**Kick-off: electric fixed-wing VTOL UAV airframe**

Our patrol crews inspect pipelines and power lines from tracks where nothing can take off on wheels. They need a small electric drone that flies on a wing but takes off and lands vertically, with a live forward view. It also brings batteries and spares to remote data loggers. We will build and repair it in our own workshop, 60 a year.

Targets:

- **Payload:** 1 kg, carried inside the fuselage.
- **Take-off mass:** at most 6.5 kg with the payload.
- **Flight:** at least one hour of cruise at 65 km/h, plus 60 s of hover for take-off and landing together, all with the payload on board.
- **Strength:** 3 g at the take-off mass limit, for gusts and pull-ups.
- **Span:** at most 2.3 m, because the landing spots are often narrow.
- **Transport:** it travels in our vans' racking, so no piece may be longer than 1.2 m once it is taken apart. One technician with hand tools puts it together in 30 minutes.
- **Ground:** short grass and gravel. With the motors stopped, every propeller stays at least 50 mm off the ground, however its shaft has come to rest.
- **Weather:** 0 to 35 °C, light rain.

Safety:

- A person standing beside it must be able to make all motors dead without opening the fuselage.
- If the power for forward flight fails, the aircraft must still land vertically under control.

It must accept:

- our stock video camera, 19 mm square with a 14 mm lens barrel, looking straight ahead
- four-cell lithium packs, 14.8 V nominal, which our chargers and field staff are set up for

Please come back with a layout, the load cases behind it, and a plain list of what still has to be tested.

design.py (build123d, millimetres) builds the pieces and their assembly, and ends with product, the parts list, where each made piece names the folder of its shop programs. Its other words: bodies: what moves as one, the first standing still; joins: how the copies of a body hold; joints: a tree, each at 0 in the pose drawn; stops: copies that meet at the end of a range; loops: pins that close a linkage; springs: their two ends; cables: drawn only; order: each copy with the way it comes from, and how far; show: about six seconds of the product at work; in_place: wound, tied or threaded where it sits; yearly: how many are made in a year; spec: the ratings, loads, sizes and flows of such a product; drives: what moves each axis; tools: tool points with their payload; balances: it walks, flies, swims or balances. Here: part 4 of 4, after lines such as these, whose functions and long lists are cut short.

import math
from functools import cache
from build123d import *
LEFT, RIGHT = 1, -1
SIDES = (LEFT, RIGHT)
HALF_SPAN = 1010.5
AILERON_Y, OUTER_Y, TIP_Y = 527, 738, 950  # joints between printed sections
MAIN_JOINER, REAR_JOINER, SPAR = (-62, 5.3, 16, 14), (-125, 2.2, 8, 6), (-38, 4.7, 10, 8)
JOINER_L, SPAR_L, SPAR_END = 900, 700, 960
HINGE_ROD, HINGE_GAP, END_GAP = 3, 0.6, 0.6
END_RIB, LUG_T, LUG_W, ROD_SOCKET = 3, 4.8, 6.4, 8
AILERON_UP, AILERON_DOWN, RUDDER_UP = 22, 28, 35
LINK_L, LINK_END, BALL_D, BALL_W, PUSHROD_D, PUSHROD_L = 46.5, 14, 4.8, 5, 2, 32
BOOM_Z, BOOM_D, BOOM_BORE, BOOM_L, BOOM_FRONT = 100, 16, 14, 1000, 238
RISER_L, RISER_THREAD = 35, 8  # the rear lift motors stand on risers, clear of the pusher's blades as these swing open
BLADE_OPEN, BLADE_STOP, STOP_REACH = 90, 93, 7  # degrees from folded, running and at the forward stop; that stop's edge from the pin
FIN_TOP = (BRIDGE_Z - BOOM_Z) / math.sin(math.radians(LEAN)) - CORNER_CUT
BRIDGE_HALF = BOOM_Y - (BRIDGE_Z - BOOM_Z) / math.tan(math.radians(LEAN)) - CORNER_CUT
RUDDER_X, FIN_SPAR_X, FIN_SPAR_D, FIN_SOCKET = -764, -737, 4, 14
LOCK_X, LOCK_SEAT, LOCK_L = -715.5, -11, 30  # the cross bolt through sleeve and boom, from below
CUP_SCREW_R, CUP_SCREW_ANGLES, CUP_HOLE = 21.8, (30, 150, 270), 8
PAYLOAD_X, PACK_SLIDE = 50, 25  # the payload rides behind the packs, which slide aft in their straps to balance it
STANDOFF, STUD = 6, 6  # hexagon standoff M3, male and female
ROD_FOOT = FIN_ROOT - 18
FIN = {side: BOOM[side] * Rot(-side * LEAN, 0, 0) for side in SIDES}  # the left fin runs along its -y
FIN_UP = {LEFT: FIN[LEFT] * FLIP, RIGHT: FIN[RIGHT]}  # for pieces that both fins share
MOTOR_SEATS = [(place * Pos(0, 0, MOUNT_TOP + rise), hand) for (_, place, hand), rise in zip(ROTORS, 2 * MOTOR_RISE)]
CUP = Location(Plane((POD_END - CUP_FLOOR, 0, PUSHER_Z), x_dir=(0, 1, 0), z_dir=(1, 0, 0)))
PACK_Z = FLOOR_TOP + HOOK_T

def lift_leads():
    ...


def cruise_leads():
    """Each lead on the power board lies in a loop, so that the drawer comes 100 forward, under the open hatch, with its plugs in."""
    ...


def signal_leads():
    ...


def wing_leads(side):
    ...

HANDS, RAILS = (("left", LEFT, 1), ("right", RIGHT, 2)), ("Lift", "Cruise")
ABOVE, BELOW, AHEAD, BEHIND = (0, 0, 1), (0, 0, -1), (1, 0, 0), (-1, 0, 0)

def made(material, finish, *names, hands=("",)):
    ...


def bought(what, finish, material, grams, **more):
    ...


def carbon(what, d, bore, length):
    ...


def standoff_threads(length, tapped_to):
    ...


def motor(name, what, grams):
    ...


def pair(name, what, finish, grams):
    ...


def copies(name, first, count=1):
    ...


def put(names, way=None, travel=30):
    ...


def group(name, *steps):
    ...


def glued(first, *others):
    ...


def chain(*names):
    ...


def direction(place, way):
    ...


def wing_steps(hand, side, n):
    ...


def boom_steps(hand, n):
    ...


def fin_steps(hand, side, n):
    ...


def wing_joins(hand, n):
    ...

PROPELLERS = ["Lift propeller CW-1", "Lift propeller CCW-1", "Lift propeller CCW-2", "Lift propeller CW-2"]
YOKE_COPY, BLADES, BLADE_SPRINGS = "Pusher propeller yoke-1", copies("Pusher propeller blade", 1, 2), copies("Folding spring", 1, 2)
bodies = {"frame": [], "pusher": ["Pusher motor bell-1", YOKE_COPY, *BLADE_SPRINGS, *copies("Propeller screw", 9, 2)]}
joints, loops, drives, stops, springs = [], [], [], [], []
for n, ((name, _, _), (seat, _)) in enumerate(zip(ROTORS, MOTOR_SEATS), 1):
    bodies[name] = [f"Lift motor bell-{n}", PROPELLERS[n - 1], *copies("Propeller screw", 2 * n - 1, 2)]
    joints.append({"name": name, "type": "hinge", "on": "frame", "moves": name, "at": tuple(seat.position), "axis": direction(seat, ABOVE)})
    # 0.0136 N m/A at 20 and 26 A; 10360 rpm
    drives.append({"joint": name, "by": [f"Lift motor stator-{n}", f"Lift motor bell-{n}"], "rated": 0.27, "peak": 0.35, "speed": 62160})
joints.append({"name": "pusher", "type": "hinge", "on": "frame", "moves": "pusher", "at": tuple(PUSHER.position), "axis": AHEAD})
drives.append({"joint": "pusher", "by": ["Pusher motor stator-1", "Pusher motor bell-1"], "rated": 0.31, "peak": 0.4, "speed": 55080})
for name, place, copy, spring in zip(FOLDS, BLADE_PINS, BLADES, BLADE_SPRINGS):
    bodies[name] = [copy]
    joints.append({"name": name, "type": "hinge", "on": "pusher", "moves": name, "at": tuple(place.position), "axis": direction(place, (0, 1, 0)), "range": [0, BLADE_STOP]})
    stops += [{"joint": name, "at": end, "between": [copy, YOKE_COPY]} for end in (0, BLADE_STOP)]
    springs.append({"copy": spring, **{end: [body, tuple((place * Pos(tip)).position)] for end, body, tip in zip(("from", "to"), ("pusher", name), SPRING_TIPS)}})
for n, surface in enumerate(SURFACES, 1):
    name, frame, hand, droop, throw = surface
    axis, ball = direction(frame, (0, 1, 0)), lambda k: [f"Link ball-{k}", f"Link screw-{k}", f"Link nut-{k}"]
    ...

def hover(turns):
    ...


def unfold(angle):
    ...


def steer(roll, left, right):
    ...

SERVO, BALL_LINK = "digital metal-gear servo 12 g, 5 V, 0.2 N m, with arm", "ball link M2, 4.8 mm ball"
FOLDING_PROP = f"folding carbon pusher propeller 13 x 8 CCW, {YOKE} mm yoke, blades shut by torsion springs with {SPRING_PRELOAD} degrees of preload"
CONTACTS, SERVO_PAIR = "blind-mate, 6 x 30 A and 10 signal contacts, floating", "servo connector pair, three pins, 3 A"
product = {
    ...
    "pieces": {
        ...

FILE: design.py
        **made("stainless steel 304", "stainless steel", "Pushrod"),
        **made("plywood", "plywood", "Battery floor", "Avionics tray", "Power tray"),
        **made("foam", "black foam", "Autopilot pad"),
        **made("FR4", "green", "Power board"),
        "Boom": carbon("roll-wrapped carbon tube", BOOM_D, BOOM_BORE, BOOM_L),
        "Boom cap": bought("end cap for tube 16 x 14", "#1b2029 plastic", "ABS", 0.8),
        "Main joiner": carbon("carbon tube", *MAIN_JOINER[2:], JOINER_L),
        "Rear joiner": carbon("carbon tube", *REAR_JOINER[2:], JOINER_L),
        "Wing spar": carbon("carbon tube", *SPAR[2:], SPAR_L),
        "Aileron rod": carbon("carbon rod", HINGE_ROD, 0, TIP_Y + ROD_SOCKET - AILERON_Y),
        "Fin spar": carbon("carbon rod", FIN_SPAR_D, 0, FIN_TOP + FIN_SOCKET - ROD_FOOT),
        "Ruddervator rod": carbon("carbon rod", HINGE_ROD, 0, FIN_TOP + FIN_SOCKET - ROD_FOOT),
        "Bridge spar": carbon("carbon rod", FIN_SPAR_D, 0, 2 * (BRIDGE_HALF + FIN_SOCKET)),
        "Bridge rod": carbon("carbon rod", HINGE_ROD, 0, 2 * (BRIDGE_HALF + FIN_SOCKET)),
        **motor("Lift motor", "brushless outrunner motor 3510, 700 rpm/V, 14.8 V 380 W, two ball bearings 684ZZ", (58, 39)),
        **motor("Pusher motor", "brushless outrunner motor 4108, 620 rpm/V, 14.8 V 380 W, two ball bearings 684ZZ", (66, 45)),
        "Motor riser": bought(f"hexagon standoff M3 x {RISER_L}, male and female", "black anodised aluminium", "aluminium", 2.4, threads=standoff_threads(RISER_L, RISER_L - RISER_THREAD)),
        "Lift propeller CW": bought("carbon propeller 12 x 6 CW", "#1b2029 plastic", "carbon fibre", 17),
        "Lift propeller CCW": bought("carbon propeller 12 x 6 CCW", "#1b2029 plastic", "carbon fibre", 17),
        "Pusher propeller yoke": bought(FOLDING_PROP, "black anodised aluminium", "aluminium", 20),
        "Pusher propeller blade": bought(FOLDING_PROP, "#1b2029 plastic", "carbon fibre", 11),
        "Folding spring": bought(FOLDING_PROP, "stainless steel", "stainless spring steel 301", 0.7, flexible=True),
        "Servo case": bought(SERVO, "black plastic", "PA6", 11),
        "Servo output": bought(SERVO, "white plastic", "PA6", 1),
        "Link socket": bought(BALL_LINK, "black plastic", "PA6", 0.2, threads=[{"male": False, "d": 2, "pitch": 0.4, "from": [LINK_END, 0, 0], "to": [5.5, 0, 0]}]),
        "Link ball": bought(BALL_LINK, "brass", "brass", 0.4),
        "Cruise battery": bought("lithium-ion battery pack 4S6P 18650, 14.4 V 21 Ah, with protection and thermistor", "#2a62b8 plastic", "PVC", 1190),
        "Lift battery": bought("lithium-polymer battery pack 4S, 14.8 V 2000 mAh 100C, with balance lead", "#303236 plastic", "PVC", 225),
        "Battery strap": bought("hook-and-loop strap 20 x 400", "black fabric", "fabric", 6),
        "Payload strap": bought("hook-and-loop strap 20 x 300", "black fabric", "fabric", 4),
        "Floor pad": bought("self-adhesive hook-and-loop tape 16 x 160", "black fabric", "fabric", 2),
        "Pack pad": bought("self-adhesive hook-and-loop tape 25 x 80", "black fabric", "fabric", 1.5),
        "Autopilot": bought("autopilot with IMU, barometer, video overlay and two supply inputs, 5 V 2 W", "dark grey plastic", "ABS", 42),
        "Lift controller": bought("four-channel brushless speed controller 4 x 55 A, 14.8 V, coated against wet, with voltage and current sensor", "black plastic", "FR4", 22),
        "Heat sink": bought("extruded heat sink 42 x 22 x 12, with insulating thermal tape", "black anodised aluminium", "aluminium", 13.5),
        "Backup regulator": bought("step-down regulator module 14.8 V to 5 V 3 A, with input fuse", "black plastic", "FR4", 4),
        "Pusher controller": bought("brushless speed controller 35 A, 14.8 V, with brake", "#b02020 plastic", "FR4", 30),
        "Satellite receiver": bought("GNSS receiver with compass, 5 V 0.2 W", "white plastic", "FR4", 10),
        "Airspeed sensor": bought("differential pressure sensor, 5 V 0.02 W", "black plastic", "FR4", 4),
        "Pitot tube": bought("pitot-static tube 4 x 130", "aluminium", "aluminium", 3),
        "Camera": bought("micro camera 19 x 19, 5 V 0.6 W", "black plastic", "ABS", 8),
        "Receiver": bought("control and telemetry radio receiver, 5 V 0.5 W", "black plastic", "FR4", 7),
        "Video transmitter": bought("video transmitter 5.8 GHz, 5 V 2 W", "black anodised aluminium", "aluminium", 11),
        "Antenna": bought("button antenna with coaxial lead", "black plastic", "ABS", 2),
        "Root socket": bought(f"wing root connector socket, {CONTACTS}", "black plastic", "PA6", 7),
        "Root plug": bought(f"wing root connector plug, {CONTACTS}", "black plastic", "PA6", 7),
        "Boom socket": bought(f"right-angle connector socket, {CONTACTS}", "black plastic", "PA6", 7),
        "Boom plug": bought(f"connector plug, {CONTACTS}", "black plastic", "PA6", 7),
        **pair("Servo", SERVO_PAIR, "black plastic", 0.4),
        **pair("Lift", "EC5 connector pair 120 A", "blue plastic", 8),
        **pair("Cruise", "XT60 connector pair 60 A", "yellow plastic", 4),
        **pair("Lift arming", "EC5 arming switch 120 A, socket and loop plug", "black plastic", 9),
        **pair("Cruise arming", "XT60 arming switch 60 A, socket and loop plug", "black plastic", 4),
        "Lift fuse": bought("MIDI bolt-down fuse 100 A 32 V", "black plastic", "PA6", 14),
        "Standoff": bought("hexagon standoff M3 x 6, male and female", "brass", "brass", 1.3, threads=standoff_threads(STANDOFF, 1)),
        # Screws in inserts, in the feet and in the tail's collars are drawn to 0.2 N m, those of nose and hatch, which bear on foamed ASA, to 0.05.
        # They and all other metal threads are set with a threadlocker that is safe on plastics (cyanoacrylate, not anaerobic), for which there is no join
        **{name: {"bought": size, "finish": "blackened steel"} for name, size in (
            ("Hatch screw", "ISO7380 M3x8"), ("Wing screw", "ISO7380 M3x6"), ("Pusher mount screw", "ISO7380 M3x6"), ("Tail screw", "ISO7380 M3x12"),
            ("Tail bolt", f"ISO7380 M3x{LOCK_L}"), ("Nose screw", "ISO7380 M3x10"),
            ("Board screw", "ISO7380 M3x6"), ("Drawer screw", "ISO7380 M3x6"), ("Saddle screw", "ISO4762 M3x30"), ("Mount screw", "ISO4762 M3x12"), ("Foot screw", "ISO4762 M3x12"), ("Motor screw", "ISO4762 M3x8"),
            ("Propeller screw", "ISO4762 M3x10"), ("Link screw", "ISO4762 M2x10"), ("Cover screw", "TAPPING 2.2x6.5"))},
        "Nut": {"bought": "ISO4032 M3"},
        "Link nut": {"bought": "ISO10511 M2"},
        "Jam nut": {"bought": "ISO4032 M2"},
        "Insert": {"bought": "INSERT M3x6"},
        **{name: {"bought": "ISO2338 2x8"} for name in ("Pod pin", "Wing pin", "Fin pin")},
        "Key pin": {"bought": "ISO2338 3x8"},
        "Magnet": {"bought": "MAGNET 6x3"},
    },
    "bodies": bodies,
    "joins": [
        *chain("Pod front-1", "Pod centre-1", "Pod rear-1"),
        *glued("Pod front-1", *copies("Pod pin", 1, 6), *copies("Magnet", 1, 2), "Battery floor-1"),
        *glued("Pod centre-1", *copies("Pod pin", 7, 3), "Magnet-3", "Avionics tray-1", "Wing tie-1"),
        *glued("Pod rear-1", "Magnet-4", "Wing tie-2"),
        *glued("Nose-1", "Camera-1", "Pitot tube-1", "Airspeed sensor-1", "Satellite receiver-1"),
        *glued("Battery hatch-1", *copies("Magnet", 5, 2)), *glued("Avionics hatch-1", *copies("Magnet", 7, 2)),
        *[[f"Magnet-{n}", f"Magnet-{n + 4}", "magnet"] for n in range(1, 5)],
        ["Insert-17", "Pod centre-1", "press"], *[[name, "Nose-1", "press"] for name in copies("Insert", 20, 2)],
        *glued("Avionics tray-1", "Backup regulator-1"), *glued("Lift controller-1", "Heat sink-1"),
        *glued("Battery floor-1", *copies("Floor pad", 1, 2)), *glued("Cruise battery-1", "Pack pad-1"), ["Payload strap-1", "Battery floor-1", "tie"],
        *chain("Autopilot-1", "Autopilot pad-1", "Avionics tray-1", "Pusher controller-1"),
        *chain("Bay cover left-1", "Receiver-1", "Servo socket-1"), *chain("Bay cover right-1", "Video transmitter-1", "Servo socket-2"),
        *glued("Lift battery-1", "Lift fuse-1"),
        *glued("Tail bridge-1", "Bridge spar-1", "Bridge rod-1"),
        *[[strap, held, "tie"] for strap in copies("Battery strap", 1, 2) for held in ("Battery floor-1", "Cruise battery-1", "Lift battery-1")],
        *[join for hand, _, n in HANDS for join in wing_joins(hand, n)],
    ],
    "joints": joints,
    "stops": stops,
    "springs": springs,
    "loops": loops,
    "drives": drives,
    "balances": True,
    "tools": [{"on": "Battery floor-1", "at": [PAYLOAD_X, 0, PACK_Z], "payload_kg": 1}],
    # Lift rail, 14.8 V, 55 to 75 A in hover, 104 A for seconds: lift battery > 100 A fuse (it carries 110 A for hours) > EC5 (120 A) > left arming plug
    #   (120 A) > four-channel controller (4 x 55 A), all in 8 AWG (150 A) > six 16 AWG phases a side > root connector > boom connector
    #   > lift motors (26 A each at most). The controller's eight-core harness takes this pack's voltage and current to the autopilot, which counts
    #   its charge, refuses to arm unless it is full, and lands while a third is left.
    # Cruise rail, 14.4 V, 26 A at most: cruise battery with its own protection > XT60 > shunt on the power board > right arming plug
    #   > 35 A controller > three phases > pusher motor.
    #   Pulling both arming plugs cuts all five motors.
    # A 5 A fuse on the power board feeds its two converters.
    # Servo rail, 5 V 5 A, from the power board: one cable a side with two pulse lines > root connector
    #   > servo plug in the wing bay > aileron servo, and > boom connector > servo plug in the boom's end > ruddervator servo (0.8 A each at stall).
    # Autopilot rail, 5 V 3 A, from the power board, with current and voltage signals > autopilot, which feeds camera, airspeed sensor,
    #   satellite receiver and, through the root connectors, receiver and video transmitter. It sends the pulses for the servos
    #   to the power board, and those for the motors to both controllers, with the signal ground that ties the two rails' minus.
    # Backup rail, 5 V 3 A: lift controller's battery pads > backup regulator > the autopilot's second input, which it takes only when the first fails.
    #   If the cruise pack cuts out or the board's fuse blows, autopilot, sensors and radios stay on and the aircraft lands on its rotors.
    # The plugs on board and autopilot, the bullet connectors at motors and controllers, the sleeves at the booms' holes, the servos' pull cords
    #   and the 150 mm of slack at each servo plug, radio, pack and lead to nose or pusher aren't drawn
    "cables": [*lift_leads(), *cruise_leads(), *signal_leads(), *wing_leads(LEFT), *wing_leads(RIGHT)],
    "order": [
        put("Pod centre-1"), put(["Insert-17", "Magnet-3"], ABOVE, 15), put(copies("Belly skid", 1, 2), BELOW, 10),
        group("avionics tray", put("Avionics tray-1"), put(copies("Standoff", 1, 4), ABOVE, 10), put(copies("Nut", 3, 4), BELOW, 10), put("Lift controller-1", ABOVE, 10),
              put(copies("Board screw", 1, 4), ABOVE, 15), put(["Heat sink-1", "Pusher controller-1", "Backup regulator-1", "Autopilot pad-1"], ABOVE, 10), put("Autopilot-1", ABOVE, 10),
              *[put([f"{rail} socket-1", f"{rail} plug-1"], way, 10) for rail, way in zip(RAILS, (BELOW, ABOVE))]),
        put("@avionics tray", AHEAD, 195),
        *[put([f"{rail} arming socket-1", f"{rail} arming plug-1"], (0, side, 0), 25) for rail, side in zip(RAILS, SIDES)],
        group("nose", put("Nose-1"), put(copies("Insert", 20, 2), BEHIND, 10), put("Camera-1", BEHIND, 175), put("Pitot tube-1", BEHIND, 195),
              put("Airspeed sensor-1", BEHIND, 30), put("Satellite receiver-1", BEHIND, 80)),
        group("battery bay", put("Pod front-1"), put(copies("Magnet", 1, 2), ABOVE, 30), put(copies("Pod pin", 1, 3), AHEAD, 10), put("@nose", AHEAD, 10), put(copies("Nose screw", 1, 2), BEHIND, 230)),
        put(copies("Pod pin", 4, 3), AHEAD, 10), put("@battery bay", AHEAD, 15),
        group("floor", put("Battery floor-1"), put("Standoff-9", ABOVE, 10), put("Nut-11", BELOW, 10), put(copies("Floor pad", 1, 2), ABOVE, 10)), put("@floor", ABOVE, 135),
        group("tail cone", put("Pod rear-1"), put("Magnet-4", ABOVE, 10)),
        put(copies("Pod pin", 7, 3), BEHIND, 10), put("@tail cone", BEHIND, 50),
        put(copies("Wing tie", 1, 2), (0, 1, 0), 160),
        *[step for hand, side, n in HANDS for step in (put(f"Root fairing {hand}-1", (0, side, 0), 70), put(f"Root socket-{n}", (0, side, 0), 20))],
        group("pusher motor", put("Pusher mount-1"), put(["Pusher motor stator-1", "Pusher motor bell-1"], BEHIND, 10), put(copies("Motor screw", 17, 4), AHEAD, 20)),
        put("@pusher motor", BEHIND, 20),
        *[put(f"Pusher mount screw-{n}", direction(CUP * Rot(0, 0, angle), AHEAD), 12) for n, angle in enumerate(CUP_SCREW_ANGLES, 1)],
        put(["Main joiner-1", "Rear joiner-1"], (0, 1, 0), 540),
        *[step for hand, side, n in HANDS for step in (wing_steps(hand, side, n), put(f"@{hand} wing", (0, side, 0), 390), put(copies("Wing screw", 2 * n - 1, 2), ABOVE, 20))],
        *[step for hand, _, n in HANDS for step in boom_steps(hand, n)],
        group("tail", put("Tail bridge-1"), put(["Bridge spar-1", "Bridge rod-1"], (0, 1, 0), 180), *[step for hand in HANDS for step in fin_steps(*hand)]),
        put("@tail", BEHIND, 135),
        *[put(f"Tail bolt-{n}", direction(FIN_UP[side], (0, -1, 0)), 35) for _, side, n in HANDS],
        *[put(f"Tail screw-{n}", direction(FIN[side], ABOVE), 20) for _, side, n in HANDS],
        group("power drawer", put("Power tray-1"), put(copies("Standoff", 5, 4), ABOVE, 10), put(copies("Nut", 7, 4), BELOW, 10), put("Power board-1", ABOVE, 10),
              put(copies("Board screw", 5, 4), ABOVE, 15)),
        {"put": ["@power drawer"], "path": [[100, 0, 0], [0, 0, 130]]}, put("Drawer screw-1", ABOVE, 120),
        {"put": ["Cruise battery-1"], "path": [[0, 0, 3], [-PACK_SLIDE, 0, 0], [0, 0, 130]]}, put("Pack pad-1", ABOVE, 60), put("Lift battery-1", ABOVE, 60), put("Lift fuse-1", ABOVE, 60),
        {"put": [*copies("Battery strap", 1, 2), "Payload strap-1"], "in_place": "threaded"},
        group("battery hatch", put("Battery hatch-1"), put(copies("Magnet", 5, 2), BELOW, 10)), put("@battery hatch", ABOVE, 35), put("Hatch screw-1", ABOVE, 15),
        group("avionics hatch", put("Avionics hatch-1"), put(copies("Magnet", 7, 2), BELOW, 10)), put("@avionics hatch", ABOVE, 15),
        *[step for n, (seat, _) in enumerate(MOTOR_SEATS, 1)
          for step in (put(PROPELLERS[n - 1], direction(seat, ABOVE), 10), put(copies("Propeller screw", 2 * n - 1, 2), direction(seat, ABOVE), 15))],
        put([YOKE_COPY, *BLADES, *BLADE_SPRINGS], BEHIND, 10), put(copies("Propeller screw", 9, 2), BEHIND, 15),
    ],
    "show": [
        {"move": {**hover(3), **steer(0, 0, 0)}, "seconds": 1.3, "steady": True},
        {"move": {**hover(5), "pusher": 720, **unfold(BLADE_OPEN)}, "seconds": 1, "steady": True},
        {"move": {"pusher": 1440, **steer(AILERON_UP, 25, 25)}, "seconds": 0.9, "steady": True},
        {"move": {"pusher": 2160, **steer(-AILERON_UP, -25, -25)}, "seconds": 0.9, "steady": True},
        {"move": {"pusher": 2880, **steer(0, 25, -25)}, "seconds": 0.9, "steady": True},
        {"move": {**hover(6), "pusher": 3240, **unfold(0), **steer(0, 0, 0)}, "seconds": 0.6, "steady": True},
        {"move": hover(8), "seconds": 0.9, "steady": True},
    ],
    "spec": {"grams": 5000, "size": [None, 2 * HALF_SPAN, None], "volts": 14.8},
}
